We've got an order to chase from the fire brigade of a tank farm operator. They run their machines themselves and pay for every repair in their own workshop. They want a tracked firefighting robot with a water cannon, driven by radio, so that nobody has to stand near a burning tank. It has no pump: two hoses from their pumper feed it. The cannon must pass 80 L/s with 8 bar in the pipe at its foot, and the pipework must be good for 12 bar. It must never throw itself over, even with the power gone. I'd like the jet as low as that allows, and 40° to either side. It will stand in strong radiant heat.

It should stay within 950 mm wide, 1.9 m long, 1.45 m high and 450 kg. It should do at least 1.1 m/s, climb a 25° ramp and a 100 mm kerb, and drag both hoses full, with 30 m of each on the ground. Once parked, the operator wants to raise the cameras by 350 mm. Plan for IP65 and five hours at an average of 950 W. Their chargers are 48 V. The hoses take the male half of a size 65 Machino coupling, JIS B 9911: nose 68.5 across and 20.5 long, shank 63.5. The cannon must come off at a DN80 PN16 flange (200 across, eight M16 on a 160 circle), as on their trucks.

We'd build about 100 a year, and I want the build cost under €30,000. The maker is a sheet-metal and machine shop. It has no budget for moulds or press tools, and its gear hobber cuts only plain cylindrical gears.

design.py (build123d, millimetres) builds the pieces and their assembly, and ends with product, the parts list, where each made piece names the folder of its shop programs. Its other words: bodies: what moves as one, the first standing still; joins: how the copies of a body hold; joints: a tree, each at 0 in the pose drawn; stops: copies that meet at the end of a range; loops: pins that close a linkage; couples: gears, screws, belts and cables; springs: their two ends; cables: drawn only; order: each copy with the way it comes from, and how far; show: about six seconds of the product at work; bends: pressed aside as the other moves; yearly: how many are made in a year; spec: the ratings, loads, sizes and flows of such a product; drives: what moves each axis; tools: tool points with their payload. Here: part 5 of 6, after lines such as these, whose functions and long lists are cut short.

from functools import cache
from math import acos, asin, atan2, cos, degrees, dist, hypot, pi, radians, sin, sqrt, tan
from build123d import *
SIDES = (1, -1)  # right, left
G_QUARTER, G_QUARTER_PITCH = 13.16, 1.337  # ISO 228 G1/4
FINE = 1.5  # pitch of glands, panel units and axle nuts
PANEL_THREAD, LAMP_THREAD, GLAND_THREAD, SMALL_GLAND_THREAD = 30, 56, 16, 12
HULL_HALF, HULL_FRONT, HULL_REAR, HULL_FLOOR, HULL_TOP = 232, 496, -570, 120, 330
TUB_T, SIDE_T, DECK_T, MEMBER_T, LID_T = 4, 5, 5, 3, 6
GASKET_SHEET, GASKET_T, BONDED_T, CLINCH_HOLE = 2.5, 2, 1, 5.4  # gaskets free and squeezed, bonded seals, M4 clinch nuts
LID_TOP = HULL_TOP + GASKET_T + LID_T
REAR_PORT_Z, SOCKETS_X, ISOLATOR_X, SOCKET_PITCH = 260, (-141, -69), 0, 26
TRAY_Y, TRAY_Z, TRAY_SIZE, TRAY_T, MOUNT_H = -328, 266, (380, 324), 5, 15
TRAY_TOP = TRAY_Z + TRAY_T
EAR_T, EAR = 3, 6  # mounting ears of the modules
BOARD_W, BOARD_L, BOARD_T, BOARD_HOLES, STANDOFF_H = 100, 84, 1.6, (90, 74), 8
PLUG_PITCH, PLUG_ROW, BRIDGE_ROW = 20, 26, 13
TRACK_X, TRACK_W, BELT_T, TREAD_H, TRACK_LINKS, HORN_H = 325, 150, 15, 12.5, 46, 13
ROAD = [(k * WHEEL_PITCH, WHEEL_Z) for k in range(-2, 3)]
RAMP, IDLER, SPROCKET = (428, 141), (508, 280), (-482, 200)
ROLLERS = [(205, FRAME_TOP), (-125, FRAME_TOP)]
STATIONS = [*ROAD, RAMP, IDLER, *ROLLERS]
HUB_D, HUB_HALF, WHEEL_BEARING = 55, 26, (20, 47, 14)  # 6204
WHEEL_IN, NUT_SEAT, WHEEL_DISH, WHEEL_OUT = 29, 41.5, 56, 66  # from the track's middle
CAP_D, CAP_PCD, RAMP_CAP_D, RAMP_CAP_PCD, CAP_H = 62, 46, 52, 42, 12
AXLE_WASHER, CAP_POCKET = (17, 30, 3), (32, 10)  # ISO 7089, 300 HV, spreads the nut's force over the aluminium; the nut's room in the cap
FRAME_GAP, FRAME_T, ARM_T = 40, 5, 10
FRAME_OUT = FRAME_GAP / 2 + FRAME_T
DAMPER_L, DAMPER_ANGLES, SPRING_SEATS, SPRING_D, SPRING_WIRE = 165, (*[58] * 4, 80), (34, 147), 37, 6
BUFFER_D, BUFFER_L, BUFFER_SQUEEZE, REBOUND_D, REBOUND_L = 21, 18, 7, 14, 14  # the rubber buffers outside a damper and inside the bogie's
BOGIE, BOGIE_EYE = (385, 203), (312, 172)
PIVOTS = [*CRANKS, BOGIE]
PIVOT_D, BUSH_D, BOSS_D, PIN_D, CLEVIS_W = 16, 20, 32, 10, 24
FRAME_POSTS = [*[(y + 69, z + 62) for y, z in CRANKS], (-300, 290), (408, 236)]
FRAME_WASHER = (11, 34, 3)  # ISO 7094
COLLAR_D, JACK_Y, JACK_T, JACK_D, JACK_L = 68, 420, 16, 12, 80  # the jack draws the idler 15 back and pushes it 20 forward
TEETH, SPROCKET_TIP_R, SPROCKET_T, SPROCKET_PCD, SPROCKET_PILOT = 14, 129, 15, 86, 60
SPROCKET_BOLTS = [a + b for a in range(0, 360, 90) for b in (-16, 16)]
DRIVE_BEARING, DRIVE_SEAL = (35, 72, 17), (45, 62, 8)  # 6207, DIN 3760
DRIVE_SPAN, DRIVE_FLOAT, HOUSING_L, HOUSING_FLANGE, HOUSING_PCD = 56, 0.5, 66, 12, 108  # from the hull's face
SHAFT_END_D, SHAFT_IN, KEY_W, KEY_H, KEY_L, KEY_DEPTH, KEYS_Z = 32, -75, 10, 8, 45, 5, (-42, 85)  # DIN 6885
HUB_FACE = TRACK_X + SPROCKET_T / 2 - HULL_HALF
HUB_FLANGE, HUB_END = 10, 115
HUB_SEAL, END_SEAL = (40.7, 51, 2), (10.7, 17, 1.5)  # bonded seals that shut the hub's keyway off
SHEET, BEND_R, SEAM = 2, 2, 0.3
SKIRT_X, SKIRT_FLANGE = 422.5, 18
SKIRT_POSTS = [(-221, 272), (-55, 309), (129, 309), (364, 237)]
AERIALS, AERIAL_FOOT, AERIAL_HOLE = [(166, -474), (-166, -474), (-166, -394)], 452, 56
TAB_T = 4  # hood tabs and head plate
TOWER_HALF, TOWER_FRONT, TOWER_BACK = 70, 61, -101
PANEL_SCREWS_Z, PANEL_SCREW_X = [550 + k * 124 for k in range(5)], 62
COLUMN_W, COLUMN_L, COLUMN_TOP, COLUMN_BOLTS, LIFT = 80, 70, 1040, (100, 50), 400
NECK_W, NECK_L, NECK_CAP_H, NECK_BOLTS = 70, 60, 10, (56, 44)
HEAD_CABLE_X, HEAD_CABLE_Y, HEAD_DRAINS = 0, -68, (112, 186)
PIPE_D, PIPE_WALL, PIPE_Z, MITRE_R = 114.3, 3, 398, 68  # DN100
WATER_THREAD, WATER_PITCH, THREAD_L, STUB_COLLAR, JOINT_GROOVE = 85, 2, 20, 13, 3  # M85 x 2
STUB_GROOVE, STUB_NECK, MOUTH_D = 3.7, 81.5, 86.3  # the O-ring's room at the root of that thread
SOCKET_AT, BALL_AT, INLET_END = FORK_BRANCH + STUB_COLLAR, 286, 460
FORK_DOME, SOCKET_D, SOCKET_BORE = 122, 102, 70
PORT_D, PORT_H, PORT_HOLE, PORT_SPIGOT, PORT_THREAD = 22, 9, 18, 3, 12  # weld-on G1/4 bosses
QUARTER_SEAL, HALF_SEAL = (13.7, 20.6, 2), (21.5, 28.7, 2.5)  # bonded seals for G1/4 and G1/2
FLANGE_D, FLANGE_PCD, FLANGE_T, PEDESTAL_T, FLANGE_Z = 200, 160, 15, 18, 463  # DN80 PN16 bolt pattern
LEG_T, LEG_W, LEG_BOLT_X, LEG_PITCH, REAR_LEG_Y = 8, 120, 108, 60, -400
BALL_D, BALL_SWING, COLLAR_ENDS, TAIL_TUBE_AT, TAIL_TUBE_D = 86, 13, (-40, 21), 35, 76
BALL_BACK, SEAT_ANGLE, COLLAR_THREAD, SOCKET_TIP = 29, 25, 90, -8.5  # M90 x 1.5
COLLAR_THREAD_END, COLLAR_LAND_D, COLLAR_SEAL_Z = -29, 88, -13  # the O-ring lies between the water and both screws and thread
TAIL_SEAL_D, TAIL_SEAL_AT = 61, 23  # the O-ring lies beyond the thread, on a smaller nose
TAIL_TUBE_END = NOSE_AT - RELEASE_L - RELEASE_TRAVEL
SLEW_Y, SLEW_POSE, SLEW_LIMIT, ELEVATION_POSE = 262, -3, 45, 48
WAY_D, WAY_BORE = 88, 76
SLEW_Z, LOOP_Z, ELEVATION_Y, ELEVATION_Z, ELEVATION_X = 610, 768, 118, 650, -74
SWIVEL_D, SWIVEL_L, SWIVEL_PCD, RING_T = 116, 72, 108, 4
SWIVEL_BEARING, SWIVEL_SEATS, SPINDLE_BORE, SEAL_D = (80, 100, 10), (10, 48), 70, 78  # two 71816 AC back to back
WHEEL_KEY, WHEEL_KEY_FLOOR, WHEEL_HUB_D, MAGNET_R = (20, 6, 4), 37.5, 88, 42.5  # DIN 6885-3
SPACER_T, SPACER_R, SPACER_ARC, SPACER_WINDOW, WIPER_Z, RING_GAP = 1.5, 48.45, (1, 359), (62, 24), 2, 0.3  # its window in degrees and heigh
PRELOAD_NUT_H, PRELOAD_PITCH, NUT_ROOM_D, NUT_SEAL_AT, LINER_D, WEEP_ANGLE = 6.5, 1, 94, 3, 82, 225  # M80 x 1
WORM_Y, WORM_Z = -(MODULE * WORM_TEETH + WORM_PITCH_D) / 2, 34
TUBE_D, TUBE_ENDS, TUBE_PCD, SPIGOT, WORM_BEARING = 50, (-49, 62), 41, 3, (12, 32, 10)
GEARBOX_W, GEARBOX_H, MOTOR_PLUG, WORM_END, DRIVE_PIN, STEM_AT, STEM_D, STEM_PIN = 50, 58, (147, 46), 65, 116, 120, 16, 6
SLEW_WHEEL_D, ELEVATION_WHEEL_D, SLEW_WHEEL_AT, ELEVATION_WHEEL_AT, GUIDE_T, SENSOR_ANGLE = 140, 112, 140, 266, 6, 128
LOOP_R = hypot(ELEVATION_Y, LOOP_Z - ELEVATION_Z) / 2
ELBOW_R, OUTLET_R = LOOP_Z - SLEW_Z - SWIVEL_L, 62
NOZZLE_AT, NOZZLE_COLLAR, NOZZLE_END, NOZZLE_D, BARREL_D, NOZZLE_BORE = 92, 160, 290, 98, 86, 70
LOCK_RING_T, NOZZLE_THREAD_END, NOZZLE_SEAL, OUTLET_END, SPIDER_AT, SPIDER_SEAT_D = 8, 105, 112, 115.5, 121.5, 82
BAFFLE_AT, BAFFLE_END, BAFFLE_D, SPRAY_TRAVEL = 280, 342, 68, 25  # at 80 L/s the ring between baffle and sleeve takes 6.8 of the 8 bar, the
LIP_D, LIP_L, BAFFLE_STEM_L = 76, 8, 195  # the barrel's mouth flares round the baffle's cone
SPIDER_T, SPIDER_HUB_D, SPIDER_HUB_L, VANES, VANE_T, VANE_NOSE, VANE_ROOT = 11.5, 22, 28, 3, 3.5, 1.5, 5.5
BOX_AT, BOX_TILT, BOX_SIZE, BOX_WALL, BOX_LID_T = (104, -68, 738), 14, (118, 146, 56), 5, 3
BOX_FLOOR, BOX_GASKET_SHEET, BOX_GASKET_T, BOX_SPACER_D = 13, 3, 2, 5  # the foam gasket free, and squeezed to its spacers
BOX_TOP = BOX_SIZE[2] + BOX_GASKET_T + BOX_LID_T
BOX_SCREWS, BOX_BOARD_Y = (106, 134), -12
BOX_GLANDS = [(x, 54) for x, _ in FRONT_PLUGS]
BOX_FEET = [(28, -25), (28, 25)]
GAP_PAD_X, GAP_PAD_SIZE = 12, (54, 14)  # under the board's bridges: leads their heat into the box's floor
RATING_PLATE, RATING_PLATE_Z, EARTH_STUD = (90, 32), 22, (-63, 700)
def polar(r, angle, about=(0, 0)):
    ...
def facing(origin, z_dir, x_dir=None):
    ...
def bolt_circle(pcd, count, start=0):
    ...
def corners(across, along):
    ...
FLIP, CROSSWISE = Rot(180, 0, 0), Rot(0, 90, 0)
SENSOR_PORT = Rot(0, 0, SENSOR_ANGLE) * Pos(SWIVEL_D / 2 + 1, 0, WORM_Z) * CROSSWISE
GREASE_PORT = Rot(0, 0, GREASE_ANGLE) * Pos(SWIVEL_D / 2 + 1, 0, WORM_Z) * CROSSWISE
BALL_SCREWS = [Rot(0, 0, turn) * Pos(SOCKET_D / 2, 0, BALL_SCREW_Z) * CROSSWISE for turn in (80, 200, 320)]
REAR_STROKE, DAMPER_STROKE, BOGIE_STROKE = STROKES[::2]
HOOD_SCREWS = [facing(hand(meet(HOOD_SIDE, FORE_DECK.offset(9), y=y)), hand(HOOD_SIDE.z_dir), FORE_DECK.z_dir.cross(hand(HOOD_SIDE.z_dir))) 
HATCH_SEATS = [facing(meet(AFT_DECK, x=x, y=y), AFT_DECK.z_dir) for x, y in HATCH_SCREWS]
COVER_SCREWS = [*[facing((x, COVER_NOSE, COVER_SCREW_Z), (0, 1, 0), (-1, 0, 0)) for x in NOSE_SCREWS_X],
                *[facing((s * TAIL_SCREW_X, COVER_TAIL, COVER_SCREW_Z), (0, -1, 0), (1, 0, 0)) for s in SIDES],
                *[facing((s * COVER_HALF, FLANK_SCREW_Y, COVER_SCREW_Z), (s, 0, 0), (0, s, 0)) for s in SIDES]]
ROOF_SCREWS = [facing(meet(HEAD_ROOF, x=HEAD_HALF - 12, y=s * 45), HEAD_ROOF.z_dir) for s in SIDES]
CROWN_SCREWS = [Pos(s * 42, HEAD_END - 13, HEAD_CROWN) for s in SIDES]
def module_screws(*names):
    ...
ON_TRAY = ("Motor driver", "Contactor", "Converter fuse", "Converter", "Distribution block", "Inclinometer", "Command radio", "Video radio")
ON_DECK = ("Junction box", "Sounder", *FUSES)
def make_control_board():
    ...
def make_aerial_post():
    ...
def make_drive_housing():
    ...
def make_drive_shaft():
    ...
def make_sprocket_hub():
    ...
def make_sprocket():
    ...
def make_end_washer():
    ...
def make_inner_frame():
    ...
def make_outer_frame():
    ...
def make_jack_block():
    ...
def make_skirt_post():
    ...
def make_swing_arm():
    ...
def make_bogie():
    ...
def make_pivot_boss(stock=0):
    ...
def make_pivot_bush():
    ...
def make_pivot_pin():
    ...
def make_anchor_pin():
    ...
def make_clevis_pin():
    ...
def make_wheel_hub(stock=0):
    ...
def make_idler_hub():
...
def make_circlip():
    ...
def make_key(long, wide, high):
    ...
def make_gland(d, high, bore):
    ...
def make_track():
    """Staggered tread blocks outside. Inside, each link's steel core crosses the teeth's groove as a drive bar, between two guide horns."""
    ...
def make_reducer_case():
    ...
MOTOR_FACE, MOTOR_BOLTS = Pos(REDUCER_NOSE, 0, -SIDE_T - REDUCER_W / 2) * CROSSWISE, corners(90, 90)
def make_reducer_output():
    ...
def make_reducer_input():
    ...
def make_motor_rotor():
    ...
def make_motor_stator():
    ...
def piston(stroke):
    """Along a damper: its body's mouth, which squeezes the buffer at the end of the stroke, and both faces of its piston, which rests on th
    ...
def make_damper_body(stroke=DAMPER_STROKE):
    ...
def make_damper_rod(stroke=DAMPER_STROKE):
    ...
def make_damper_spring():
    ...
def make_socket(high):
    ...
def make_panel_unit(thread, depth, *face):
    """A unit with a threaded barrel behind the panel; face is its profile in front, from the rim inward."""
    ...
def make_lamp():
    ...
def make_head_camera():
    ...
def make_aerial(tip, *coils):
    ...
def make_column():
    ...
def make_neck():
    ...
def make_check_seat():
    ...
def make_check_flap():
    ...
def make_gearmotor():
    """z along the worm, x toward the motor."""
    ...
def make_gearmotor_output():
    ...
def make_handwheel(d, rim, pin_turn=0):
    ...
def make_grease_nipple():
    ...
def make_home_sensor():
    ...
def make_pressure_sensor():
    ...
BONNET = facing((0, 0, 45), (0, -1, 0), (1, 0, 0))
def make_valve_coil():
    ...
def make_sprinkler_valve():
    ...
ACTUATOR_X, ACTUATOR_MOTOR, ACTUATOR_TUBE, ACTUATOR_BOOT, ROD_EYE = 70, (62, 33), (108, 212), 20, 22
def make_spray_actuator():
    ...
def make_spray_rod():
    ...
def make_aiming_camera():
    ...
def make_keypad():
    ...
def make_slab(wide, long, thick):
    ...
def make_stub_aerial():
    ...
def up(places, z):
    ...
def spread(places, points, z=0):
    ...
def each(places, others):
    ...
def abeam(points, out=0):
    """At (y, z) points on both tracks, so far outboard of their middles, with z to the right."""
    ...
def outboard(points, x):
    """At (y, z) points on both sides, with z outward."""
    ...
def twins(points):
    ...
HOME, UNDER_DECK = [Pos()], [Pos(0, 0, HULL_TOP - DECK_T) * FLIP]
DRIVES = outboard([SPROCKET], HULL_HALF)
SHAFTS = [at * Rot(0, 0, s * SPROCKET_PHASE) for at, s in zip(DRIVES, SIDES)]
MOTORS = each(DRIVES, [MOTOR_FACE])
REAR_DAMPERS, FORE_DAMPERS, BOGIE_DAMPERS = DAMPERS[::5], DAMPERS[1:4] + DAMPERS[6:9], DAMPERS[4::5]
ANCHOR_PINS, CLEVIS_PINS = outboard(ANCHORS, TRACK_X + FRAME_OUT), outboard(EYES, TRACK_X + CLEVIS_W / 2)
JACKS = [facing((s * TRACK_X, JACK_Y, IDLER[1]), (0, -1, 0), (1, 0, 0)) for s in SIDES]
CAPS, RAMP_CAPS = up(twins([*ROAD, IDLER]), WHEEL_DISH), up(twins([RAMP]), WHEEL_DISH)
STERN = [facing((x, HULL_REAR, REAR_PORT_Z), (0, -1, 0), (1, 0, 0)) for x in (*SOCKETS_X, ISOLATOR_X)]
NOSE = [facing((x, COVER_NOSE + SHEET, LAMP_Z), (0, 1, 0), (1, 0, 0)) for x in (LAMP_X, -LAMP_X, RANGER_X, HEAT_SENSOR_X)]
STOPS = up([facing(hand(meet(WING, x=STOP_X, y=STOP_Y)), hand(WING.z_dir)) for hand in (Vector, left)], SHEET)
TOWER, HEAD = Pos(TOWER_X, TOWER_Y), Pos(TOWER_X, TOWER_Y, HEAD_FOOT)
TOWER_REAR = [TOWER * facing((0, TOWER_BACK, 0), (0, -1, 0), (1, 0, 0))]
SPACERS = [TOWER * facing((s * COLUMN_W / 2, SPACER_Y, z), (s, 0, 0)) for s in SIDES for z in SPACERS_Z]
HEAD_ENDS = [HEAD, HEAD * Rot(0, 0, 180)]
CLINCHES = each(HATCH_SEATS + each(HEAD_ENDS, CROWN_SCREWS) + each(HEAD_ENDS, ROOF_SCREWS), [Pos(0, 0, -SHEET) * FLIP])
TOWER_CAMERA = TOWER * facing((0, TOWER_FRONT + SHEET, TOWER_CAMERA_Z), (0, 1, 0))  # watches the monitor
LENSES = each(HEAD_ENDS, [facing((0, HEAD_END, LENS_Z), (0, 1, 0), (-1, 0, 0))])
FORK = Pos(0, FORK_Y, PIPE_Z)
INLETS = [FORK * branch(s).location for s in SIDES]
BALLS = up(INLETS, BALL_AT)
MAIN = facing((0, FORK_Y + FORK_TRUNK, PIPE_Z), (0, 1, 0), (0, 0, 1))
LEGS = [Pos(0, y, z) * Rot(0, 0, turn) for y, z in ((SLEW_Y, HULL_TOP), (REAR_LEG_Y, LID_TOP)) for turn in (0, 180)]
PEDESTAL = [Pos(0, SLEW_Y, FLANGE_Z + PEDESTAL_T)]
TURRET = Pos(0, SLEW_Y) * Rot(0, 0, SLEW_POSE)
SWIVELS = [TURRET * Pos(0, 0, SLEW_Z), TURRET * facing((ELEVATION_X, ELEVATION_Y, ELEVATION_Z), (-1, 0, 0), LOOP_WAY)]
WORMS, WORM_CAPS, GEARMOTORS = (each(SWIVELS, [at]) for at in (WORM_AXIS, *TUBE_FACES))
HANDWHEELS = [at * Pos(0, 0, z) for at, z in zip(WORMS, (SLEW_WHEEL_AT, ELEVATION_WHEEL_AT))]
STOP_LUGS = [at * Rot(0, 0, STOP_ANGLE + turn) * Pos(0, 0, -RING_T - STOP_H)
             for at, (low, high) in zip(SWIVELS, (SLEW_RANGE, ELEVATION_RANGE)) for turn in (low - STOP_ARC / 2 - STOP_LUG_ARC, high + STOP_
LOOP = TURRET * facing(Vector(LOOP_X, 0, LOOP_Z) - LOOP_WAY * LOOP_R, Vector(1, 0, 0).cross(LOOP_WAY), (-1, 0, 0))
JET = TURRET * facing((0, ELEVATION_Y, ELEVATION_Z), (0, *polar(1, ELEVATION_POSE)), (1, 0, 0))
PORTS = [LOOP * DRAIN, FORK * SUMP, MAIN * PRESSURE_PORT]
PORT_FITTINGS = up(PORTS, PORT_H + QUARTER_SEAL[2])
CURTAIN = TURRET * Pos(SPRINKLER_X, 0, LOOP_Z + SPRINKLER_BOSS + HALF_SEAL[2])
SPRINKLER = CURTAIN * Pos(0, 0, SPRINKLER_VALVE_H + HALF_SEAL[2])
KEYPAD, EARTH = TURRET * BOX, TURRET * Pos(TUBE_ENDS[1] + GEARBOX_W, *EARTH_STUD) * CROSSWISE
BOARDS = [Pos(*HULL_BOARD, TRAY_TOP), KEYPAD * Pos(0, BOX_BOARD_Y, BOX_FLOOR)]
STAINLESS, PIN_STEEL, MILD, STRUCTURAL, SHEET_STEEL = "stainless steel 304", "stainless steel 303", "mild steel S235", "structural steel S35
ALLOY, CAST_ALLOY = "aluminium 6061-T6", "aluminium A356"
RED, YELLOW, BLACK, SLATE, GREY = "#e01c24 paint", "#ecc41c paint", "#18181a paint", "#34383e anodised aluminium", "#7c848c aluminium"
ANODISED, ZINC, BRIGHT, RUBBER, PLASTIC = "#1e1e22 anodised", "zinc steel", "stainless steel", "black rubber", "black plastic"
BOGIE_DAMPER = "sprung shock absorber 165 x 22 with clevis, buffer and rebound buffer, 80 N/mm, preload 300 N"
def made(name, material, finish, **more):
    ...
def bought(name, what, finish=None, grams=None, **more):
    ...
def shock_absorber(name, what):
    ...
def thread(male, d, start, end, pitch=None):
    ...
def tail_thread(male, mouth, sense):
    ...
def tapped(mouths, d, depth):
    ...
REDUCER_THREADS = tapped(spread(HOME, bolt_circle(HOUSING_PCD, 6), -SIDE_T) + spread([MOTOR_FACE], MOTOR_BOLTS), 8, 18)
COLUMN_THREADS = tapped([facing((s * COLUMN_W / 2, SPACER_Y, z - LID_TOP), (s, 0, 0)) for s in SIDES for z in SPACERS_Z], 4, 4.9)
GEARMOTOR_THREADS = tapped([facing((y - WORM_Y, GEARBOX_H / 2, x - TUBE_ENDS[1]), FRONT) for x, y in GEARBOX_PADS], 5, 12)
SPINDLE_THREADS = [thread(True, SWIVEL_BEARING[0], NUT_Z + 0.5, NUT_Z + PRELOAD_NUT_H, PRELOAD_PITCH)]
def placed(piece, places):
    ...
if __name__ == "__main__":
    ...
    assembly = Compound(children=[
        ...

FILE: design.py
        *placed(make_cap_screw(4, 8), spread(HOME, module_screws(*ON_TRAY), TRAY_TOP + EAR_T)),  # Module screw
        *placed(make_cap_screw(4, 16), spread(HOME, module_screws(*ON_DECK), HULL_TOP + EAR_T)),  # Deck screw
        *placed(make_cap_screw(4, 10), spread([HEAD], module_screws("Gas detector"), SHEET + EAR_T)),  # Detector screw
        *placed(make_control_board(), up(BOARDS, STANDOFF_H)),  # Control board

        *placed(make_standoff(3, 5.5, STANDOFF_H, 5), spread(BOARDS, corners(*BOARD_HOLES))),  # Board standoff
        *placed(make_cap_screw(3, 6), spread(BOARDS, corners(*BOARD_HOLES), STANDOFF_H + BOARD_T)),  # Board screw
        *placed(make_socket(9), STERN[:1]),  # Service socket
        *placed(make_socket(18), STERN[1:2]),  # Charging socket
        *placed(make_button_screw(3, 8), spread(STERN[:2], corners(SOCKET_PITCH, SOCKET_PITCH), 3)),  # Socket screw
        *placed(make_panel_unit(PANEL_THREAD, 36, (34, 0), (34, 4), (22, 8), (20, 18), (10, 18), (10, 28), (0, 28)), STERN[2:]),  # Isolator
        *placed(make_reducer_case(), DRIVES),  # Reducer case
        *placed(make_reducer_output(), SHAFTS),  # Reducer output
        *placed(make_reducer_input(), MOTORS),  # Reducer input
        *placed(make_motor_stator(), MOTORS),  # Motor stator
        *placed(make_motor_rotor(), MOTORS),  # Motor rotor
        *placed(make_cap_screw(8, 25), spread(MOTORS, MOTOR_BOLTS, 12)),  # Motor screw
        *placed(make_drive_housing(), DRIVES),  # Drive housing
        *placed(make_o_ring(122, 2.5), up(DRIVES, 1)),  # Housing seal
        *placed(make_cap_screw(8, 30), spread(DRIVES, bolt_circle(HOUSING_PCD, 6), HOUSING_FLANGE + BONDED_T)),  # Housing screw
        *placed(make_inner_ring(*DRIVE_BEARING), each(DRIVES, [Pos(), Pos(0, 0, DRIVE_SPAN - DRIVE_BEARING[2])])),  # Drive bearing inner
        *placed(make_outer_ring(*DRIVE_BEARING), each(DRIVES, [Pos(), Pos(0, 0, DRIVE_SPAN - DRIVE_BEARING[2])])),  # Drive bearing outer
        *placed(make_ring(*DRIVE_SEAL), up(DRIVES, HOUSING_L - DRIVE_SEAL[2])),  # Lip seal
        *placed(make_drive_shaft(), SHAFTS),  # Drive shaft
        *placed(make_key(KEY_L, KEY_W, KEY_H), each(SHAFTS, [Pos(SHAFT_END_D / 2 - KEY_DEPTH, 0, z) * CROSSWISE for z in KEYS_Z])),  # Key
        *placed(make_sprocket_hub(), SHAFTS),  # Sprocket hub
        *placed(make_sprocket(), up(SHAFTS, HUB_FACE - SPROCKET_T)),  # Sprocket
        *placed(make_cap_screw(8, 25), spread(SHAFTS, [polar(SPROCKET_PCD / 2, a) for a in SPROCKET_BOLTS], HUB_FACE + HUB_FLANGE)),  # Sprocket screw
        *placed(make_ring(*HUB_SEAL), up(SHAFTS, HUB_END)),  # Hub seal
        *placed(make_end_washer(), up(SHAFTS, HUB_END + HUB_SEAL[2])),  # End washer
        *placed(make_ring(*END_SEAL), up(SHAFTS, HUB_END + HUB_SEAL[2] + FRAME_T)),  # End screw seal
        *placed(make_button_screw(10, 25), up(SHAFTS, HUB_END + HUB_SEAL[2] + FRAME_T + END_SEAL[2])),  # End screw
        *placed(make_inner_frame(), abeam([(0, 0)], FRAME_T / 2 - FRAME_OUT)),  # Inner frame
        *placed(make_outer_frame(), abeam([(0, 0)], FRAME_OUT - FRAME_T / 2)),  # Outer frame
        *placed(make_ring(*FRAME_WASHER), outboard(FRAME_POSTS, TRACK_X + FRAME_OUT)),  # Frame washer
        *placed(make_button_screw(10, 20), outboard(FRAME_POSTS, TRACK_X + FRAME_OUT + FRAME_WASHER[2])),  # Frame screw
        *placed(make_skirt_post(), outboard(SKIRT_POSTS, TRACK_X + FRAME_OUT)),  # Skirt post
        *placed(make_jack_block(), up(JACKS, -JACK_T / 2)),  # Jack block
        *placed(make_hex_bolt(JACK_D, JACK_L), up(JACKS, JACK_Y + JACK_L + COLLAR_D / 2 - IDLER[0])),  # Jack screw
        *placed(make_nut(JACK_D, 6), JACKS),  # Jack nut
        *placed(make_swing_arm(), abeam(PIVOTS[:4])),  # Swing arm
        *placed(make_bogie(), abeam([BOGIE])),  # Bogie
        *placed(make_pivot_boss(), abeam(PIVOTS)),  # Pivot boss
        *placed(make_pivot_bush(), abeam(PIVOTS)),  # Pivot bush
        *placed(make_pivot_pin(), abeam(PIVOTS)),  # Pivot pin
        *placed(make_ring(*FRAME_WASHER), up(twins(PIVOTS), FRAME_OUT)),  # Pivot washer
        *placed(make_button_screw(10, 20), up(twins(PIVOTS), FRAME_OUT + FRAME_WASHER[2])),  # Pivot screw
        *placed(make_damper_body(), FORE_DAMPERS),  # Damper body
        *placed(make_damper_rod(), FORE_DAMPERS),  # Damper rod
        *placed(make_damper_spring(), up(FORE_DAMPERS, SPRING_SEATS[0])),  # Damper spring
        *placed(make_ring(10, BUFFER_D, BUFFER_L), up(FORE_DAMPERS, SPRING_SEATS[0])),  # Damper buffer
        *placed(make_damper_body(REAR_STROKE), REAR_DAMPERS),  # Rear damper body
        *placed(make_damper_rod(REAR_STROKE), REAR_DAMPERS),  # Rear damper rod
        *placed(make_damper_spring(), up(REAR_DAMPERS, SPRING_SEATS[0])),  # Rear damper spring
        *placed(make_ring(10, BUFFER_D, BUFFER_L), up(REAR_DAMPERS, SPRING_SEATS[0])),  # Rear damper buffer
        *placed(make_damper_body(BOGIE_STROKE), BOGIE_DAMPERS),  # Bogie damper body
        *placed(make_damper_rod(BOGIE_STROKE), BOGIE_DAMPERS),  # Bogie damper rod
        *placed(make_damper_spring(), up(BOGIE_DAMPERS, SPRING_SEATS[0])),  # Bogie damper spring
        *placed(make_ring(10, BUFFER_D, BUFFER_L), up(BOGIE_DAMPERS, SPRING_SEATS[0])),  # Bogie damper buffer
        *placed(make_ring(10.1, REBOUND_D, REBOUND_L), up(BOGIE_DAMPERS, piston(BOGIE_STROKE)[1] - REBOUND_L)),  # Rebound buffer
        *placed(make_anchor_pin(), ANCHOR_PINS),  # Anchor pin
        *placed(make_clevis_pin(), CLEVIS_PINS),  # Clevis pin
        *placed(make_e_clip(), up(ANCHOR_PINS, -2 * FRAME_OUT - 1.22)),  # Anchor clip
        *placed(make_e_clip(), up(CLEVIS_PINS, -CLEVIS_W - 1.22)),  # Clevis clip
        *placed(make_wheel_hub(), abeam([*ROAD, RAMP, *ROLLERS])),  # Wheel hub
        *placed(make_idler_hub(), abeam([IDLER])),  # Idler hub
        *placed(make_inner_ring(*WHEEL_BEARING), up(twins(STATIONS), HUB_HALF - WHEEL_BEARING[2])),  # Wheel bearing inner
        *placed(make_outer_ring(*WHEEL_BEARING), up(twins(STATIONS), HUB_HALF - WHEEL_BEARING[2])),  # Wheel bearing outer
        *placed(make_axle(), abeam(STATIONS)),  # Axle
        *placed(make_road_wheel(), twins(ROAD)),  # Road wheel
        *placed(make_ramp_wheel(), twins([RAMP])),  # Ramp wheel
        *placed(make_idler_wheel(), twins([IDLER])),  # Idler wheel
        *placed(make_return_roller(), twins(ROLLERS)),  # Return roller
        *placed(make_ring(*AXLE_WASHER), up(twins(STATIONS), NUT_SEAT)),  # Axle washer
        *placed(make_lock_nut(), up(twins(STATIONS), NUT_SEAT + AXLE_WASHER[2])),  # Axle nut
        *placed(make_wheel_cap(), CAPS),  # Wheel cap
        *placed(make_ramp_cap(), RAMP_CAPS),  # Ramp cap
        *placed(make_button_screw(4, 20), spread(CAPS, bolt_circle(CAP_PCD, 4, 45), CAP_H)),  # Cap screw
        *placed(make_button_screw(4, 20), spread(RAMP_CAPS, bolt_circle(RAMP_CAP_PCD, 4, 45), CAP_H)),  # Ramp cap screw
        *placed(make_track(), abeam([(0, 0)])),  # Track
        *placed(make_right_skirt(), [Pos(SKIRT_X - SHEET, 0, 0)]),  # Right skirt
        *placed(make_left_skirt(), [Pos(SHEET - SKIRT_X, 0, 0)]),  # Left skirt
        *placed(make_button_screw(6, 12), outboard(SKIRT_POSTS, SKIRT_X)),  # Skirt screw
        *placed(make_right_flank(), HOME),  # Right flank
        *placed(make_left_flank(), HOME),  # Left flank
        *placed(make_right_cheek(), HOME),  # Right cheek
        *placed(make_left_cheek(), HOME),  # Left cheek
        *placed(make_cover_top(), HOME),  # Cover top
        *placed(make_nose_panel(), HOME),  # Nose panel
        *placed(make_nose_frame(), HOME),  # Nose frame
        *placed(make_tail_panel(), HOME),  # Tail panel
        *placed(make_hatch_frame(), HOME),  # Hatch frame
        *placed(make_hatch(), HOME),  # Hatch
        *placed(make_front_hood(), HOME),  # Front hood
        *placed(make_rear_hood(), HOME),  # Rear hood
        *placed(make_hood_tab(), HOOD_SCREWS),  # Hood tab
        *placed(make_button_screw(4, 6), up(HOOD_SCREWS, SHEET)),  # Hood screw
        *placed(make_button_screw(4, 6), up(HATCH_SEATS, SHEET)),  # Hatch screw
        *placed(make_cap_screw(6, 12), up(COVER_SCREWS, SHEET)),  # Cover screw
        *placed(make_lamp(), NOSE[:2]),  # Lamp
        *placed(make_ring(LAMP_THREAD, 64, 6), up(NOSE[:2], -SHEET - 6)),  # Lamp nut
        *placed(make_panel_unit(PANEL_THREAD, 16, (42, 0), (42, 4, 1), (33, 4), (33, 5), (0, 5)), NOSE[2:3]),  # Ranger
        *placed(make_panel_unit(PANEL_THREAD, 16, (38, 0), (38, 2), (20, 2), (16, 0.5), (0, 0.5)), [TOWER_CAMERA]),  # Tower camera
        *placed(make_panel_unit(GLAND_THREAD, 36, (19, 0), (19, 3), (10, 3), (8, 1), (0, 1)), NOSE[3:]),  # Heat sensor
        *placed(make_nut(16, 8), up(NOSE[3:], -SHEET - 8)),  # Sensor nut
        *placed(make_head_camera(), LENSES),  # Head camera
        *placed(make_panel_unit(PANEL_THREAD, 40, (40, 0), (40, 3), (20, 3), (20, 9), (30, 9), (30, 16), (24, 22), (12, 25), (0, 25)), STOPS),  # Stop button
        *placed(make_nut(PANEL_THREAD, 5, 36), up(STERN[2:], -TUB_T - 5) + up([NOSE[2], TOWER_CAMERA] + STOPS + LENSES, -SHEET - 5)),  # Panel nut
        *placed(make_aerial_post(), spread(HOME, AERIALS, LID_TOP)),  # Aerial post
        *placed(make_cap_screw(8, 20), each(spread(HOME, AERIALS, LID_TOP - LID_T - BONDED_T), [FLIP])),  # Aerial screw
        *placed(make_aerial(580, 198, 388), spread(HOME, AERIALS[:1], AERIAL_FOOT)),  # Right aerial
        *placed(make_aerial(680, 388), spread(HOME, AERIALS[1:2], AERIAL_FOOT)),  # Left aerial
        *placed(make_aerial(247), spread(HOME, AERIALS[2:], AERIAL_FOOT)),  # Short aerial
        *placed(make_column(), up([TOWER], LID_TOP)),  # Column
        *placed(make_neck(), up([HEAD], -TAB_T)),  # Neck
        *placed(make_cap_screw(8, 25), spread([TOWER], corners(*COLUMN_BOLTS), LID_TOP + 8)),  # Column screw
        *placed(make_standoff(4, 8, TOWER_HALF - COLUMN_W / 2, 4.5), SPACERS),  # Tower spacer
        *placed(make_tower_shell(), [TOWER]),  # Tower shell
        *placed(make_tower_wall(), [TOWER]),  # Tower wall
        *placed(make_tower_strip(), spread(TOWER_REAR, [(s * PANEL_SCREW_X, 0) for s in SIDES])),  # Tower strip
        *placed(make_tower_panel(), TOWER_REAR),  # Tower panel
        *placed(make_button_screw(4, 8), up(SPACERS, TOWER_HALF + SHEET - COLUMN_W / 2)),  # Tower screw
        *placed(make_button_screw(4, 8), spread(TOWER_REAR, [(s * PANEL_SCREW_X, z) for s in SIDES for z in PANEL_SCREWS_Z], SHEET)),  # Panel screw
        *placed(make_head_floor(), [HEAD]),  # Head floor
        *placed(make_head_face(), HEAD_ENDS),  # Head face
        *placed(make_lens_plate(), HEAD_ENDS),  # Lens plate
        *placed(make_head_side(), HEAD_ENDS),  # Head side
        *placed(make_head_lid(), [HEAD]),  # Head lid
        *placed(round_part((4, -0.9), (CLINCH_HOLE, -0.9), (CLINCH_HOLE, 0), (7.9, 0), (7.9, 2), (4, 2)), CLINCHES),  # Clinch nut
        *placed(make_head_plate(), up([HEAD], -TAB_T)),  # Head plate
        *placed(make_button_screw(4, 6), up(each(HEAD_ENDS, ROOF_SCREWS + CROWN_SCREWS), SHEET)),  # Head screw
        *placed(make_cap_screw(5, 16), spread([HEAD], corners(*NECK_BOLTS), SHEET)),  # Neck screw
        *placed(make_gland(GLAND_THREAD, 25, 9), [HEAD * Pos(HEAD_CABLE_X, HEAD_CABLE_Y, SHEET)]),  # Head gland
        *placed(make_y_piece(), [FORK]),  # Y piece
        *placed(make_inlet_stub(), up(INLETS, SOCKET_AT)),  # Inlet stub
        *placed(make_check_seat(), up(INLETS, SOCKET_AT + THREAD_L)),  # Check seat
        *placed(make_check_flap(), up(INLETS, SOCKET_AT + THREAD_L)),  # Check flap
        *placed(make_inlet_socket(), up(INLETS, SOCKET_AT)),  # Inlet socket
        *placed(make_o_ring(81, 3), up(INLETS, SOCKET_AT + STUB_GROOVE / 2)),  # Thread seal
        *placed(make_o_ring(81.4, 2.4), up(INLETS, SOCKET_AT + THREAD_L + JOINT_GROOVE / 2)),  # Valve seal
        *placed(make_o_ring(87.5, 2), up(BALLS, COLLAR_SEAL_Z)),  # Collar seal
        *placed(make_o_ring(85.4, 3), BALLS),  # Ball seal
        *placed(make_inlet_ball(), BALLS),  # Inlet ball
        *placed(make_ball_collar(), BALLS),  # Ball collar
        *placed(make_hex_bolt(8, 12), up(each(BALLS, BALL_SCREWS), 12 - (SOCKET_D - COLLAR_LAND_D + 0.1) / 2)),  # Ball screw
        *placed(make_nut(8, 4), each(BALLS, BALL_SCREWS)),  # Ball screw nut
        *placed(make_tail_tube(), BALLS),  # Tail tube
        *placed(make_o_ring(60.4, 2.4), each(BALLS, [Pos(0, 0, TAIL_TUBE_AT + TAIL_SEAL_AT), Pos(0, 0, TAIL_TUBE_END - TAIL_SEAL_AT)])),  # Tail seal
        *placed(make_hose_tail(), BALLS),  # Hose tail
        *placed(make_release_ring(), BALLS),  # Release ring
        *placed(make_main_pipe(), [MAIN]),  # Main pipe
        *placed(make_port_boss(), PORTS[1:]),  # Port boss
        *placed(make_ring(*QUARTER_SEAL), up(PORTS, PORT_H)),  # Port seal
        *placed(make_pressure_sensor(), PORT_FITTINGS[2:]),  # Pressure sensor
        *placed(make_pipe_mitre(), [facing((0, SLEW_Y - MITRE_R + MITRE_LEG, PIPE_Z), (0, 1, 1), (0, -1, 1))]),  # Pipe mitre
        *placed(make_upstand(), [facing((0, SLEW_Y, UPSTAND_Z), (0, 0, 1), (0, -1, 0))]),  # Upstand
        *placed(make_pedestal_flange(), each(PEDESTAL, [FLIP])),  # Pedestal flange
        *placed(make_pipe_leg(), LEGS),  # Pipe leg
        *placed(make_cap_screw(8, 25), spread(LEGS, [(LEG_BOLT_X, s * LEG_PITCH / 2) for s in SIDES], LEG_T)),  # Leg screw
        *placed(make_flange_gasket(), up(PEDESTAL, GASKET_T / 2)),  # Flange gasket
        *placed(make_riser_flange(), up(PEDESTAL, GASKET_T)),  # Riser flange
        *placed(make_cap_screw(16, 35), spread(PEDESTAL, bolt_circle(FLANGE_PCD, 8, 22.5), GASKET_T + FLANGE_T)),  # Flange screw
        *placed(make_riser(), SWIVELS[:1]),  # Riser
        *placed(make_elevation_spindle(), SWIVELS[1:]),  # Elevation spindle
        *placed(make_riser_gusset(), each(PEDESTAL, [Rot(0, 0, turn) * Pos(WAY_D / 2, 0, GASKET_T + FLANGE_T) * Rot(90, 0, 0) for turn in range(0, 360, 90)])),  # Riser gusset
        *placed(make_stop_lug(), STOP_LUGS),  # Stop lug
        *placed(make_swivel_housing(), SWIVELS),  # Swivel housing
        *placed(make_retaining_ring(), SWIVELS),  # Retaining ring
        *placed(make_button_screw(4, 12), spread(each(SWIVELS, [FLIP]), bolt_circle(SWIVEL_PCD, 6), RING_T)),  # Ring screw
        *placed(make_inner_ring(*SWIVEL_BEARING), each(SWIVELS, [Pos(0, 0, z) for z in SWIVEL_SEATS])),  # Swivel bearing inner
        *placed(make_outer_ring(*SWIVEL_BEARING), each(SWIVELS, [Pos(0, 0, z) for z in SWIVEL_SEATS])),  # Swivel bearing outer
        *placed(make_worm_wheel(), up(SWIVELS, WORM_Z)),  # Worm wheel
        *placed(make_bearing_spacer(), SWIVELS),  # Bearing spacer
        *placed(make_key(*WHEEL_KEY), each(SWIVELS, [Pos(WHEEL_KEY_FLOOR, 0, WORM_Z) * CROSSWISE])),  # Wheel key
        *placed(round_part((0, 0), (4, 0), (4, 3), (0, 3)), each(up(SWIVELS, WORM_Z), [MAGNET_SEAT])),  # Home magnet
        *placed(make_o_ring(87.6, 2), up(SWIVELS, WIPER_Z)),  # Wiper seal
        *placed(make_preload_nut(), up(SWIVELS, NUT_Z)),  # Preload nut
        *placed(make_o_ring(90.3, 2), up(SWIVELS, NUT_Z + NUT_SEAL_AT)),  # Bearing seal
        *placed(make_seal_liner(), SWIVELS),  # Seal liner
        *placed(make_o_ring(74.4, 2), up(SWIVELS, SEAL_Z)),  # Swivel seal
        *placed(make_worm(), WORMS),  # Worm
        *placed(make_inner_ring(*WORM_BEARING), each(WORMS, [Pos(0, 0, TUBE_ENDS[0] + SPIGOT), Pos(0, 0, WORM_SHOULDERS[1])])),  # Worm bearing inner
        *placed(make_outer_ring(*WORM_BEARING), each(WORMS, [Pos(0, 0, TUBE_ENDS[0] + SPIGOT), Pos(0, 0, WORM_SHOULDERS[1])])),  # Worm bearing outer
        *placed(make_worm_cap(), WORM_CAPS),  # Worm cap
        *placed(make_button_screw(4, 12), spread(WORM_CAPS, bolt_circle(TUBE_PCD, 3, 60), RING_T)),  # Worm cap screw
        *placed(make_gearmotor(), GEARMOTORS[:1]),  # Slew gearmotor
        *placed(make_gearmotor_output(), GEARMOTORS[:1]),  # Slew gearmotor output
        *placed(make_gearmotor(), GEARMOTORS[1:]),  # Elevation gearmotor
        *placed(make_gearmotor_output(), GEARMOTORS[1:]),  # Elevation gearmotor output
        *placed(make_cap_screw(4, 55), spread(GEARMOTORS, bolt_circle(TUBE_PCD, 3, 60), GEARBOX_W - 3)),  # Gearmotor screw
        *placed(make_slew_stem(), up(WORMS[:1], STEM_AT)),  # Slew stem
        *placed(make_elevation_stem(), up(WORMS[1:], STEM_AT)),  # Elevation stem
        *placed(make_stem_guide(), [WORMS[1] * Pos(-WORM_Y, 0, 2 * LOOP_R)]),  # Stem guide
        *placed(make_ring(1.8, 3, 16), each(WORMS, [Pos(-8, 0, DRIVE_PIN) * CROSSWISE])),  # Stem pin
        *placed(make_handwheel(SLEW_WHEEL_D, 24), HANDWHEELS[:1]),  # Slew handwheel
        *placed(make_handwheel(ELEVATION_WHEEL_D, 18, 90), [HANDWHEELS[1] * Rot(0, 0, 90)]),  # Elevation handwheel
        *placed(make_ring(1.8, 3, 30), each(HANDWHEELS, [Pos(-15, 0, STEM_PIN) * CROSSWISE])),  # Handwheel pin
        *placed(make_grease_nipple(), each(SWIVELS, [GREASE_PORT])),  # Grease nipple
        *placed(make_home_sensor(), each(SWIVELS, [SENSOR_PORT])),  # Home sensor
        *placed(make_riser_elbow(), [TURRET * facing((-ELBOW_R, 0, SLEW_Z + SWIVEL_L), (0, -1, 0), (0, 0, 1))]),  # Riser elbow
        *placed(make_return_bend(), [LOOP]),  # Return bend
        *placed(make_outlet_elbow(), [JET * facing((-OUTLET_R, 0, OUTLET_R), (0, -1, 0), (1, 0, 0))]),  # Outlet elbow
        *placed(make_outlet_stub(), [JET]),  # Outlet stub
        *placed(make_port_boss(), PORTS[:1]),  # Drain boss
        *placed(make_panel_unit(G_QUARTER, PORT_THREAD, (24, 0), (28, 2), (28, 15, 4), (0, 15)), PORT_FITTINGS[:2]),  # Drain cock
        *placed(make_ring(*HALF_SEAL), up([CURTAIN, SPRINKLER], -HALF_SEAL[2])),  # Sprinkler seal

        *placed(make_sprinkler_valve(), [CURTAIN]),  # Sprinkler valve
        *placed(make_valve_coil(), [CURTAIN * BONNET]),  # Valve coil
        *placed(make_sprinkler(), [SPRINKLER]),  # Sprinkler
        *placed(make_sprinkler_crown(), [SPRINKLER]),  # Sprinkler crown
        *placed(make_lock_ring(), up([JET], NOZZLE_AT - LOCK_RING_T)),  # Lock ring
        *placed(make_o_ring(78.4, 2), up([JET], NOZZLE_SEAL)),  # Nozzle seal
        *placed(make_circlip(), up([JET], SPIDER_AT - SPIDER_CLIP[1])),  # Circlip
        *placed(make_nozzle_body(), [JET]),  # Nozzle body
        *placed(make_spider(), up([JET], SPIDER_AT)),  # Spider
        *placed(round_part((0, 0), (12, 0), (12, -BAFFLE_STEM_L), (0, -BAFFLE_STEM_L)), up([JET], BAFFLE_AT + 24)),  # Baffle stem
        *placed(make_dome_nut(), [JET * Pos(0, 0, SPIDER_AT) * FLIP]),  # Dome nut
        *placed(make_nut(12, 10.8), [JET * Pos(0, 0, z) for z in (SPIDER_AT + SPIDER_HUB_L, BAFFLE_AT - 10.8)]),  # Stem nut
        *placed(make_baffle(), [JET]),  # Baffle
        *placed(make_spray_sleeve(), [JET]),  # Spray sleeve
        *placed(make_o_ring(82.4, 2), up([JET], SLEEVE_SEAL)),  # Sleeve seal
        *placed(make_spray_actuator(), [JET]),  # Spray actuator
        *placed(make_spray_rod(), [JET]),  # Spray rod
        *placed(make_cap_screw(5, 16), up(each([JET], NOZZLE_PADS), 8)),  # Saddle screw
        *placed(make_cap_screw(5, 30), up([JET * SLEEVE_PAD], ROD_EYE)),  # Rod screw
        *placed(make_aiming_camera(), [JET * Rot(0, 0, 90)]),  # Aiming camera
        *placed(make_keypad_bracket(), [TURRET]),  # Keypad bracket
        *placed(make_button_screw(5, 12), spread([TURRET], GEARBOX_PADS, BRACKET_FOOT + BRACKET_T)),  # Bracket screw
        *placed(make_button_screw(8, 12), [EARTH]),  # Earth screw
        *placed(make_nut(8, 6.8), [EARTH * Pos(0, 0, -BRACKET_T) * FLIP]),  # Earth nut
        *placed(make_keypad_box(), [KEYPAD]),  # Keypad box
        *placed(make_slab(*GAP_PAD_SIZE, STANDOFF_H), [BOARDS[1] * Pos(GAP_PAD_X, BRIDGE_ROW)]),  # Thermal pad
        *placed(make_slab(*RATING_PLATE, 0.5), [KEYPAD * facing((BOX_SIZE[0] / 2, 0, RATING_PLATE_Z), (1, 0, 0), (0, 1, 0))]),  # Rating plate
        *placed(make_keypad_gasket(), up([KEYPAD], BOX_SIZE[2] + BOX_GASKET_T / 2)),  # Keypad gasket
        *placed(make_ring(3.2, BOX_SPACER_D, BOX_GASKET_T), spread([KEYPAD], corners(*BOX_SCREWS), BOX_SIZE[2])),  # Gasket spacer
        *placed(make_button_screw(3, 5), each([KEYPAD], BOX_BLANKS)),  # Blanking screw
        *placed(make_keypad_lid(), up([KEYPAD], BOX_TOP - BOX_LID_T)),  # Keypad lid
        *placed(make_button_screw(5, 10), each(spread([KEYPAD], BOX_FEET, -BRACKET_T), [FLIP])),  # Box screw
        *placed(make_button_screw(3, 12), spread([KEYPAD], corners(*BOX_SCREWS), BOX_TOP)),  # Keypad screw
        *placed(make_keypad(), up([KEYPAD], BOX_TOP)),  # Keypad
        *placed(make_gland(SMALL_GLAND_THREAD, 22, 7), each(spread([KEYPAD], BOX_GLANDS), [FLIP])),  # Box gland
        *placed(make_stub_aerial(), [KEYPAD * BOX_FITTINGS[0]]),  # Stub aerial
        *placed(make_panel_unit(10, 12, (16, 0), (16, 4), (9, 5), (7, 18), (0, 18)), [KEYPAD * BOX_FITTINGS[1]]),  # Box switch
    ])

product = {
    "name": "Tracked firefighting robot with water cannon",
    "yearly": 100,
    # Every screw on drives, running gear, hull and monitor has a DIN 267-28 locking patch, and the O-rings are NBR; their codes leave this out
    "pieces": dict([
        made("Hull tub", STAINLESS, BLACK),
        made("Hull side", STAINLESS, BLACK),
        made("Deck", STAINLESS, BLACK),
        made("Cross member", STAINLESS, BLACK),
        made("Floor member", STAINLESS, BLACK),
        made("Frame post", STAINLESS, BLACK),
        made("Tray post", STAINLESS, BLACK),
        made("Cover lug", STAINLESS, BLACK),
        made("Battery rail", STAINLESS, BLACK),
        made("Tow pad", STAINLESS, BLACK),
        bought("Tow screw", "ISO7380 M10x12", BRIGHT),
        made("Belly plate", STAINLESS, BLACK),
        made("Belly gasket", "rubber EPDM", RUBBER),
        bought("Belly nut", "blind weld nut M8 A2", BLACK, 23, material=STAINLESS, threads=[thread(False, 8, 0, BLIND_NUTS[8][1])]),
        bought("Belly screw", "ISO7380 M8x20"),
        made("Lid gasket", "rubber EPDM", RUBBER),
        made("Hull lid", STRUCTURAL, BLACK),
        bought("Lid nut", "blind weld nut M8 A2", BLACK, 23, material=STAINLESS, threads=[thread(False, 8, 0, BLIND_NUTS[8][1])]),
        bought("Deck nut", "blind weld nut M8 A2", BLACK, 23, material=STAINLESS, threads=[thread(False, 8, 0, BLIND_NUTS[8][1])]),
        bought("Rim nut", "blind weld nut M6 A2", BLACK, 11, material=STAINLESS, threads=[thread(False, 6, 0, BLIND_NUTS[6][1])]),
        bought("Module nut", "blind weld nut M4 A2", BLACK, 7, material=STAINLESS, threads=[thread(False, 4, 0, BLIND_NUTS[4][1])]),
        bought("Lid screw", "ISO4762 M6x20"),
        bought("Lid screw seal", "bonded sealing washer 6.7 x 11 x 1", ZINC, 0.4),
        bought("Screw seal", "bonded sealing washer 8.7 x 14 x 1", ZINC, 0.6),
        bought("Lid gland", "GLAND M16"),
        bought("Battery", "lithium battery pack 48 V 100 Ah in a steel case, with BMS protection, thermistors, sunk plugs and a one-way charging port", "#28508c paint", 42000),
        bought("Battery screw", "ISO4762 M8x16"),
        bought("Tray mount", "vibration mount 20 x 15, M6 male and female", "blackened steel", 14, threads=[thread(True, 6, 0, -10), thread(False, 6, MOUNT_H, 6)]),
        made("Tray", ALLOY, "aluminium"),
        bought("Tray screw", "ISO4762 M6x12"),
        bought("Tray keeper", "slotted shoulder screw M6, shoulder 8 x 5", ZINC, 7, threads=[thread(True, 6, 0, -8)]),
        bought("Motor driver", "brushless servo driver 48 V, 40 A rated, 100 A peak, CAN, with brake output", "aluminium", 900),
        bought("Contactor", "DC contactor 48 V 200 A with precharge, 24 V coil", PLASTIC, 400),
        bought("Converter", "fused DC converter 420 W, 48 V to 24 V 15 A and 12 V 5 A", "aluminium", 600),
        bought("Inclinometer", "two-axis inclinometer 24 V, CAN", PLASTIC, 60),
        bought("Command radio", "command radio 12 V 2 W, CAN", "aluminium", 120),
        bought("Video radio", "four-channel video radio 12 V 10 W", "aluminium", 200),
        bought("Converter fuse", "self-resetting fuse 15 A 80 V", PLASTIC, 50),
        bought("Distribution block", "terminal block, 20 ways, with self-resetting fuses: 24 V 8 A and 5 A, 12 V 1 A", PLASTIC, 70),
        bought("Fuse holder", "bulkhead fuse holder with gasket, IP67, and 125 A 80 V fuse", PLASTIC, 160),
        bought("Charging fuse", "bulkhead fuse holder with gasket, IP67, and 20 A 80 V fuse", PLASTIC, 140),
        bought("Junction box", "terminal block in a sealed box, 24 ways, IP67", PLASTIC, 300),
        bought("Sounder", "alarm sounder 24 V 5 W, IP65", PLASTIC, 220),
        bought("Gas detector", "flammable gas, temperature and humidity sensor 12 V 2 W, CAN, IP65, with terminal block", "aluminium", 250),
        bought("Module screw", "ISO4762 M4x8"),
        bought("Deck screw", "ISO4762 M4x16"),
        bought("Detector screw", "ISO4762 M4x10"),
        made("Control board", "FR4", "green plastic"),
        bought("Board standoff", "hexagon spacer M3 x 8, male and female", "brass", 2, threads=[thread(True, 3, 0, -5), thread(False, 3, STANDOFF_H, 2)]),
        bought("Board screw", "ISO4762 M3x6"),
        bought("Service socket", "flanged CAN service socket with gasket and cap, IP67", PLASTIC, 30),
        bought("Charging socket", "flanged charging socket 60 V 25 A with gasket and cap, IP67", "aluminium", 70),
        bought("Socket screw", "self-sealing button head screw M3 x 8", BRIGHT, 0.6, threads=[thread(True, 3, 0, -8)]),
        bought("Isolator", "battery isolator switch 48 V 150 A, IP67", PLASTIC, 150, threads=[thread(True, PANEL_THREAD, 0, -16, FINE)]),
        bought("Reducer case", "bevel gearbox reducer 30:1, 400 Nm peak, hollow output 32", "grey paint", 8000, threads=REDUCER_THREADS),
        bought("Reducer output", "bevel gearbox reducer 30:1, 400 Nm peak, hollow output 32", "steel", 1780),
        bought("Reducer input", "bevel gearbox reducer 30:1, 400 Nm peak, hollow output 32", "steel", 220),
        bought("Motor stator", "brushless servo motor 48 V 1.5 kW 3000 rpm with brake and encoder", BLACK, 6800),
        bought("Motor rotor", "brushless servo motor 48 V 1.5 kW 3000 rpm with brake and encoder", "steel", 2200),
        bought("Motor screw", "ISO4762 M8x25"),
        made("Drive housing", STRUCTURAL, BLACK),
        bought("Housing seal", "ORING 122x2.5"),
        bought("Housing screw", "ISO4762 M8x30"),
        bought("Drive bearing inner", "ball bearing 6207-2RS C3 35 x 72 x 17", "steel", 100),
        bought("Drive bearing outer", "ball bearing 6207-2RS C3 35 x 72 x 17", "steel", 190),
        bought("Lip seal", "double-lip shaft seal DIN 3760 AS 45 x 62 x 8", RUBBER, 20, material="rubber NBR"),
        made("Drive shaft", "alloy steel 42CrMo4", "blackened steel"),
        bought("Key", "parallel key DIN 6885 A 10 x 8 x 45", "steel", 27),
        made("Sprocket hub", "steel C45", BLACK),
        made("Sprocket", "wear steel 450 HB", BLACK),
        bought("Sprocket screw", "ISO4762 M8x25", BRIGHT),
        made("End washer", STRUCTURAL, BLACK),
        bought("Hub seal", "bonded sealing washer 40.7 x 51 x 2", ZINC, 9),
        bought("End screw seal", "bonded sealing washer 10.7 x 17 x 1.5", ZINC, 1.2),
        bought("End screw", "ISO7380 M10x25"),
        made("Inner frame", STRUCTURAL, BLACK),
        made("Outer frame", STRUCTURAL, BLACK),
        bought("Frame washer", "large washer ISO 7094 11 x 34 x 3", "blackened steel", 19),
        bought("Frame screw", "ISO7380 M10x20", BRIGHT),
        made("Skirt post", MILD, BLACK),
        made("Jack block", MILD, BLACK),
        bought("Jack screw", "ISO4017 M12x80"),
        bought("Jack nut", "ISO4035 M12"),
        made("Swing arm", STRUCTURAL, BLACK),
        made("Bogie", STRUCTURAL, BLACK),
        made("Pivot boss", STRUCTURAL, BLACK),
        made("Pivot bush", "phosphor bronze", "bronze"),
        made("Pivot pin", PIN_STEEL, BRIGHT),
        bought("Pivot washer", "large washer ISO 7094 11 x 34 x 3", "blackened steel", 19),
        bought("Pivot screw", "ISO7380 M10x20", BRIGHT),
        *shock_absorber("Damper", "sprung shock absorber 165 x 36 with clevis and buffer, 50 N/mm, preload 300 N"),
        *shock_absorber("Rear damper", "sprung shock absorber 165 x 24 with clevis and buffer, 80 N/mm, preload 450 N"),
        *shock_absorber("Bogie damper", BOGIE_DAMPER),
        bought("Rebound buffer", BOGIE_DAMPER, RUBBER, 1.3, material="rubber NBR"),
        made("Anchor pin", "alloy steel 42CrMo4", ZINC),
        made("Clevis pin", "alloy steel 42CrMo4", ZINC),
        bought("Anchor clip", "DIN6799 8"),
        bought("Clevis clip", "DIN6799 8"),
        made("Wheel hub", STRUCTURAL, BLACK),
        made("Idler hub", STRUCTURAL, ZINC),
        bought("Wheel bearing inner", "ball bearing 6204-2RS C3 20 x 47 x 14", "steel", 36),
        bought("Wheel bearing outer", "ball bearing 6204-2RS C3 20 x 47 x 14", "steel", 70),
        made("Axle", "steel C45", ZINC),
        made("Road wheel", ALLOY, SLATE),
        made("Ramp wheel", ALLOY, SLATE),
        made("Idler wheel", ALLOY, SLATE),
        made("Return roller", ALLOY, SLATE),
        bought("Axle washer", "ISO7089 M16"),
        bought("Axle nut", "ISO10511 M16x1.5"),
        made("Wheel cap", ALLOY, SLATE),
        made("Ramp cap", ALLOY, SLATE),
        bought("Cap screw", "ISO7380 M4x20", BRIGHT),
        bought("Ramp cap screw", "ISO7380 M4x20", BRIGHT),
        bought("Track", "endless rubber track belt 150 x 60 x 46, with forged steel cores and steel cords", "#343436 rubber", 17000, material="rubber CR"),
        made("Right skirt", SHEET_STEEL, RED),
        made("Left skirt", SHEET_STEEL, RED),
        bought("Skirt screw", "ISO7380 M6x12", "blackened steel"),
        made("Right flank", SHEET_STEEL, RED),
        made("Left flank", SHEET_STEEL, RED),
        made("Right cheek", SHEET_STEEL, YELLOW),
        made("Left cheek", SHEET_STEEL, YELLOW),
        made("Cover top", SHEET_STEEL, RED),
        made("Nose panel", SHEET_STEEL, YELLOW),
        made("Nose frame", SHEET_STEEL, RED),
        made("Tail panel", SHEET_STEEL, RED),
        made("Hatch frame", SHEET_STEEL, RED),
        made("Hatch", SHEET_STEEL, RED),
        made("Front hood", SHEET_STEEL, RED),
        made("Rear hood", SHEET_STEEL, RED),
        made("Hood tab", MILD, RED),
        bought("Hood screw", "ISO7380 M4x6", BRIGHT),
        bought("Hatch screw", "ISO7380 M4x6", BRIGHT),
        bought("Cover screw", "ISO4762 M6x12", BRIGHT),
        bought("Lamp", "LED headlamp 24 V 10 W, IP67", "chrome", 180, threads=[thread(True, LAMP_THREAD, 0, -40, FINE)]),
        bought("Lamp nut", "ring nut M56 x 1.5", "aluminium", 12, threads=[thread(False, LAMP_THREAD, 0, 6, FINE)]),
        bought("Ranger", "ultrasonic range sensor 24 V, M30, IP67", "white plastic", 60, threads=[thread(True, PANEL_THREAD, 0, -16, FINE)]),
        bought("Tower camera", "flush camera 12 V 1 W, M30, IP67", PLASTIC, 50, threads=[thread(True, PANEL_THREAD, 0, -16, FINE)]),
        bought("Heat sensor", "infrared temperature sensor 24 V, 0 to 10 V, M16, IP67", BRIGHT, 35, threads=[thread(True, GLAND_THREAD, 0, -36, FINE)]),
        bought("Sensor nut", "ISO4035 M16x1.5"),
        bought("Head camera", "flush camera 12 V 2 W, M30, IP67", BRIGHT, 90, threads=[thread(True, PANEL_THREAD, 0, -16, FINE)]),
        bought("Stop button", "latching emergency stop switch 24 V 6 A, 30 mm, IP67", "red plastic", 70, threads=[thread(True, PANEL_THREAD, 0, -16, FINE)]),
        bought("Panel nut", "panel nut M30 x 1.5", "brass", 15, threads=[thread(False, PANEL_THREAD, 0, 5, FINE)]),
        made("Aerial post", ALLOY, ANODISED),
        bought("Aerial screw", "ISO4762 M8x20"),
        bought("Right aerial", "whip aerial 580, stud base", BRIGHT, 180, threads=[thread(True, 8, 0, -12)]),
        bought("Left aerial", "whip aerial 680, stud base", BRIGHT, 180, threads=[thread(True, 8, 0, -12)]),
        bought("Short aerial", "whip aerial 250, stud base", BRIGHT, 140, threads=[thread(True, 8, 0, -12)]),
        bought("Column", "self-locking lifting column actuator 24 V 40 W, 300 N, stroke 400, with end switches", ANODISED, 4500, threads=COLUMN_THREADS),
        bought("Neck", "self-locking lifting column actuator 24 V 40 W, 300 N, stroke 400, with end switches", ANODISED, 1700, threads=tapped(spread(HOME, corners(*NECK_BOLTS)), 5, 12)),
        bought("Column screw", "ISO4762 M8x25"),
        bought("Tower spacer", "hexagon spacer M4 x 30, male and female", BRIGHT, 12, threads=[thread(True, 4, 0, -4.5), thread(False, 4, 30, 22)]),
        made("Tower shell", SHEET_STEEL, RED),
        made("Tower wall", SHEET_STEEL, RED),
        made("Tower strip", MILD, RED),
        made("Tower panel", SHEET_STEEL, RED),
        bought("Tower screw", "ISO7380 M4x8", BRIGHT),
        bought("Panel screw", "ISO7380 M4x8", BRIGHT),
        made("Head floor", SHEET_STEEL, YELLOW),
        made("Head face", SHEET_STEEL, RED),
        made("Lens plate", SHEET_STEEL, RED),
        made("Head side", SHEET_STEEL, RED),
        made("Head lid", SHEET_STEEL, YELLOW),
        bought("Clinch nut", "CLINCH M4"),
        made("Head plate", MILD, BLACK),
        bought("Head screw", "ISO7380 M4x6", BRIGHT),
        bought("Neck screw", "ISO4762 M5x16"),
        bought("Head gland", "GLAND M16"),
        made("Y piece", STAINLESS, RED),
        made("Inlet stub", STAINLESS, RED, threads=[thread(True, WATER_THREAD, STUB_GROOVE, THREAD_L, WATER_PITCH)]),
        bought("Check seat", "tilting-disc check valve insert DN65 PN16", BRIGHT, 230),
        bought("Check flap", "tilting-disc check valve insert DN65 PN16", BRIGHT, 110),
        made("Inlet socket", ALLOY, ANODISED, threads=[thread(False, WATER_THREAD, STUB_GROOVE, THREAD_L, WATER_PITCH),
                                                       thread(True, COLLAR_THREAD, *[BALL_AT - SOCKET_AT + z for z in (COLLAR_ENDS[0] + JOINT_GROOVE, COLLAR_THREAD_END)], FINE)]),
        bought("Thread seal", "ORING 81x3"),
        bought("Valve seal", "ORING 81.4x2.4"),
        bought("Collar seal", "ORING 87.5x2"),
        bought("Ball seal", "ORING 85.4x3"),
        made("Inlet ball", ALLOY, GREY, threads=[tail_thread(True, TAIL_TUBE_AT, 1)]),
        made("Ball collar", ALLOY, GREY, threads=[thread(False, COLLAR_THREAD, COLLAR_ENDS[0], COLLAR_THREAD_END, FINE)]),
        bought("Ball screw", "ISO4017 M8x12", "brass"),
        bought("Ball screw nut", "ISO4035 M8", "blackened steel"),
        made("Tail tube", ALLOY, ANODISED, threads=[tail_thread(False, TAIL_TUBE_AT, 1), tail_thread(False, TAIL_TUBE_END, -1)]),
        bought("Tail seal", "ORING 60.4x2.4"),
        made("Hose tail", ALLOY, ANODISED, threads=[tail_thread(True, TAIL_TUBE_END, -1)]),
        made("Release ring", ALLOY, ANODISED),
        made("Main pipe", STAINLESS, RED),
        made("Port boss", STAINLESS, RED),
        bought("Port seal", "bonded sealing washer G1/4 13.7 x 20.6 x 2", ZINC, 2),
        bought("Pressure sensor", "pressure sensor 24 V, 0 to 16 bar, 1 to 10 V, G1/4, IP67", BRIGHT, 80, material=STAINLESS, threads=[thread(True, G_QUARTER, 0, -PORT_THREAD, G_QUARTER_PITCH)]),
        made("Pipe mitre", STAINLESS, RED),
        made("Upstand", STAINLESS, RED),
        made("Pedestal flange", STAINLESS, RED),
        made("Pipe leg", STAINLESS, RED),
        bought("Leg screw", "ISO4762 M8x25"),
        made("Flange gasket", "rubber EPDM", RUBBER),
        made("Riser flange", ALLOY, RED),
        bought("Flange screw", "ISO4762 M16x35"),
        made("Riser", ALLOY, RED, threads=SPINDLE_THREADS),
        made("Riser gusset", ALLOY, RED),
        made("Stop lug", ALLOY, RED),
        made("Elevation spindle", ALLOY, RED, threads=SPINDLE_THREADS),
        made("Swivel housing", CAST_ALLOY, RED),
        made("Retaining ring", ALLOY, RED),
        bought("Ring screw", "ISO7380 M4x12", BRIGHT),
        bought("Swivel bearing inner", "sealed angular contact ball bearing 71816 AC 2RZ 80 x 100 x 10", "steel", 60),
        bought("Swivel bearing outer", "sealed angular contact ball bearing 71816 AC 2RZ 80 x 100 x 10", "steel", 90),
        bought("Worm wheel", "throated worm wheel, module 1.5, 62 teeth, for a right-hand single-start worm of 27, CuSn12, bored 80 H7 with keyway and magnet pocket", "bronze", 350,
               material="phosphor bronze"),
        made("Bearing spacer", STAINLESS, BRIGHT),
        bought("Wheel key", "parallel key DIN 6885-3 A 6 x 4 x 20", "steel", 3.5),
        bought("Home magnet", "MAGNET 4x3"),
        bought("Wiper seal", "ORING 87.6x2"),
        made("Preload nut", PIN_STEEL, BRIGHT, threads=[thread(False, SWIVEL_BEARING[0], 0, PRELOAD_NUT_H, PRELOAD_PITCH)]),
        bought("Bearing seal", "ORING 90.3x2"),
        made("Seal liner", STAINLESS, BRIGHT),
        bought("Swivel seal", "ORING 74.4x2"),
        made("Worm", "alloy steel 42CrMo4", "blackened steel"),
        bought("Worm bearing inner", "ball bearing 6201-2RS C3 12 x 32 x 10", "steel", 12),
        bought("Worm bearing outer", "ball bearing 6201-2RS C3 12 x 32 x 10", "steel", 25),
        made("Worm cap", ALLOY, RED),
        bought("Worm cap screw", "ISO7380 M4x12", BRIGHT),
        bought("Slew gearmotor", "right-angle geared DC motor 24 V 2.5 A, 38 W at the shaft, 1.4 Nm, 250 rpm, with two-channel Hall encoder, IP67", BLACK, 1300, threads=GEARMOTOR_THREADS),
        bought("Slew gearmotor output", "right-angle geared DC motor 24 V 2.5 A, 38 W at the shaft, 1.4 Nm, 250 rpm, with two-channel Hall encoder, IP67", "steel", 100),
        bought("Elevation gearmotor", "right-angle geared DC motor 24 V 2.5 A, 38 W at the shaft, 2.4 Nm, 150 rpm, with two-channel Hall encoder, IP67", BLACK, 1300, threads=GEARMOTOR_THREADS),
        bought("Elevation gearmotor output", "right-angle geared DC motor 24 V 2.5 A, 38 W at the shaft, 2.4 Nm, 150 rpm, with two-channel Hall encoder, IP67", "steel", 100),
        bought("Gearmotor screw", "ISO4762 M4x55", BRIGHT),
        made("Slew stem", "steel C45", BLACK),
        made("Elevation stem", "steel C45", BLACK),
        made("Stem guide", ALLOY, RED),
        bought("Stem pin", "spring pin ISO 8752 3 x 16", BRIGHT, 0.55),
        bought("Slew handwheel", "two-spoke handwheel 140 with folding handle, bore 10", PLASTIC, 240),
        bought("Elevation handwheel", "two-spoke handwheel 112 with folding handle, bore 10", PLASTIC, 160),
        bought("Handwheel pin", "spring pin ISO 8752 3 x 30", BRIGHT, 1),
        bought("Grease nipple", "grease nipple DIN 71412 A M6", BRIGHT, 3, threads=[thread(True, 6, 0, -5.5)]),
        bought("Home sensor", "magnetic proximity sensor 24 V, M8, angled head", BRIGHT, 25, threads=[thread(True, 8, 0, -9.5)]),
        made("Riser elbow", CAST_ALLOY, RED),
        made("Return bend", CAST_ALLOY, RED),
        made("Outlet elbow", CAST_ALLOY, RED),
        made("Outlet stub", ALLOY, RED, threads=[thread(True, WATER_THREAD, OUTLET_THREAD_AT, NOZZLE_THREAD_END, WATER_PITCH)]),
        made("Drain boss", ALLOY, RED),
        bought("Drain cock", "drain cock G1/4 PN16", RED, 70, material="brass", threads=[thread(True, G_QUARTER, 0, -PORT_THREAD, G_QUARTER_PITCH)]),
        bought("Sprinkler seal", "bonded sealing washer G1/2 21.5 x 28.7 x 2.5", ZINC, 4),
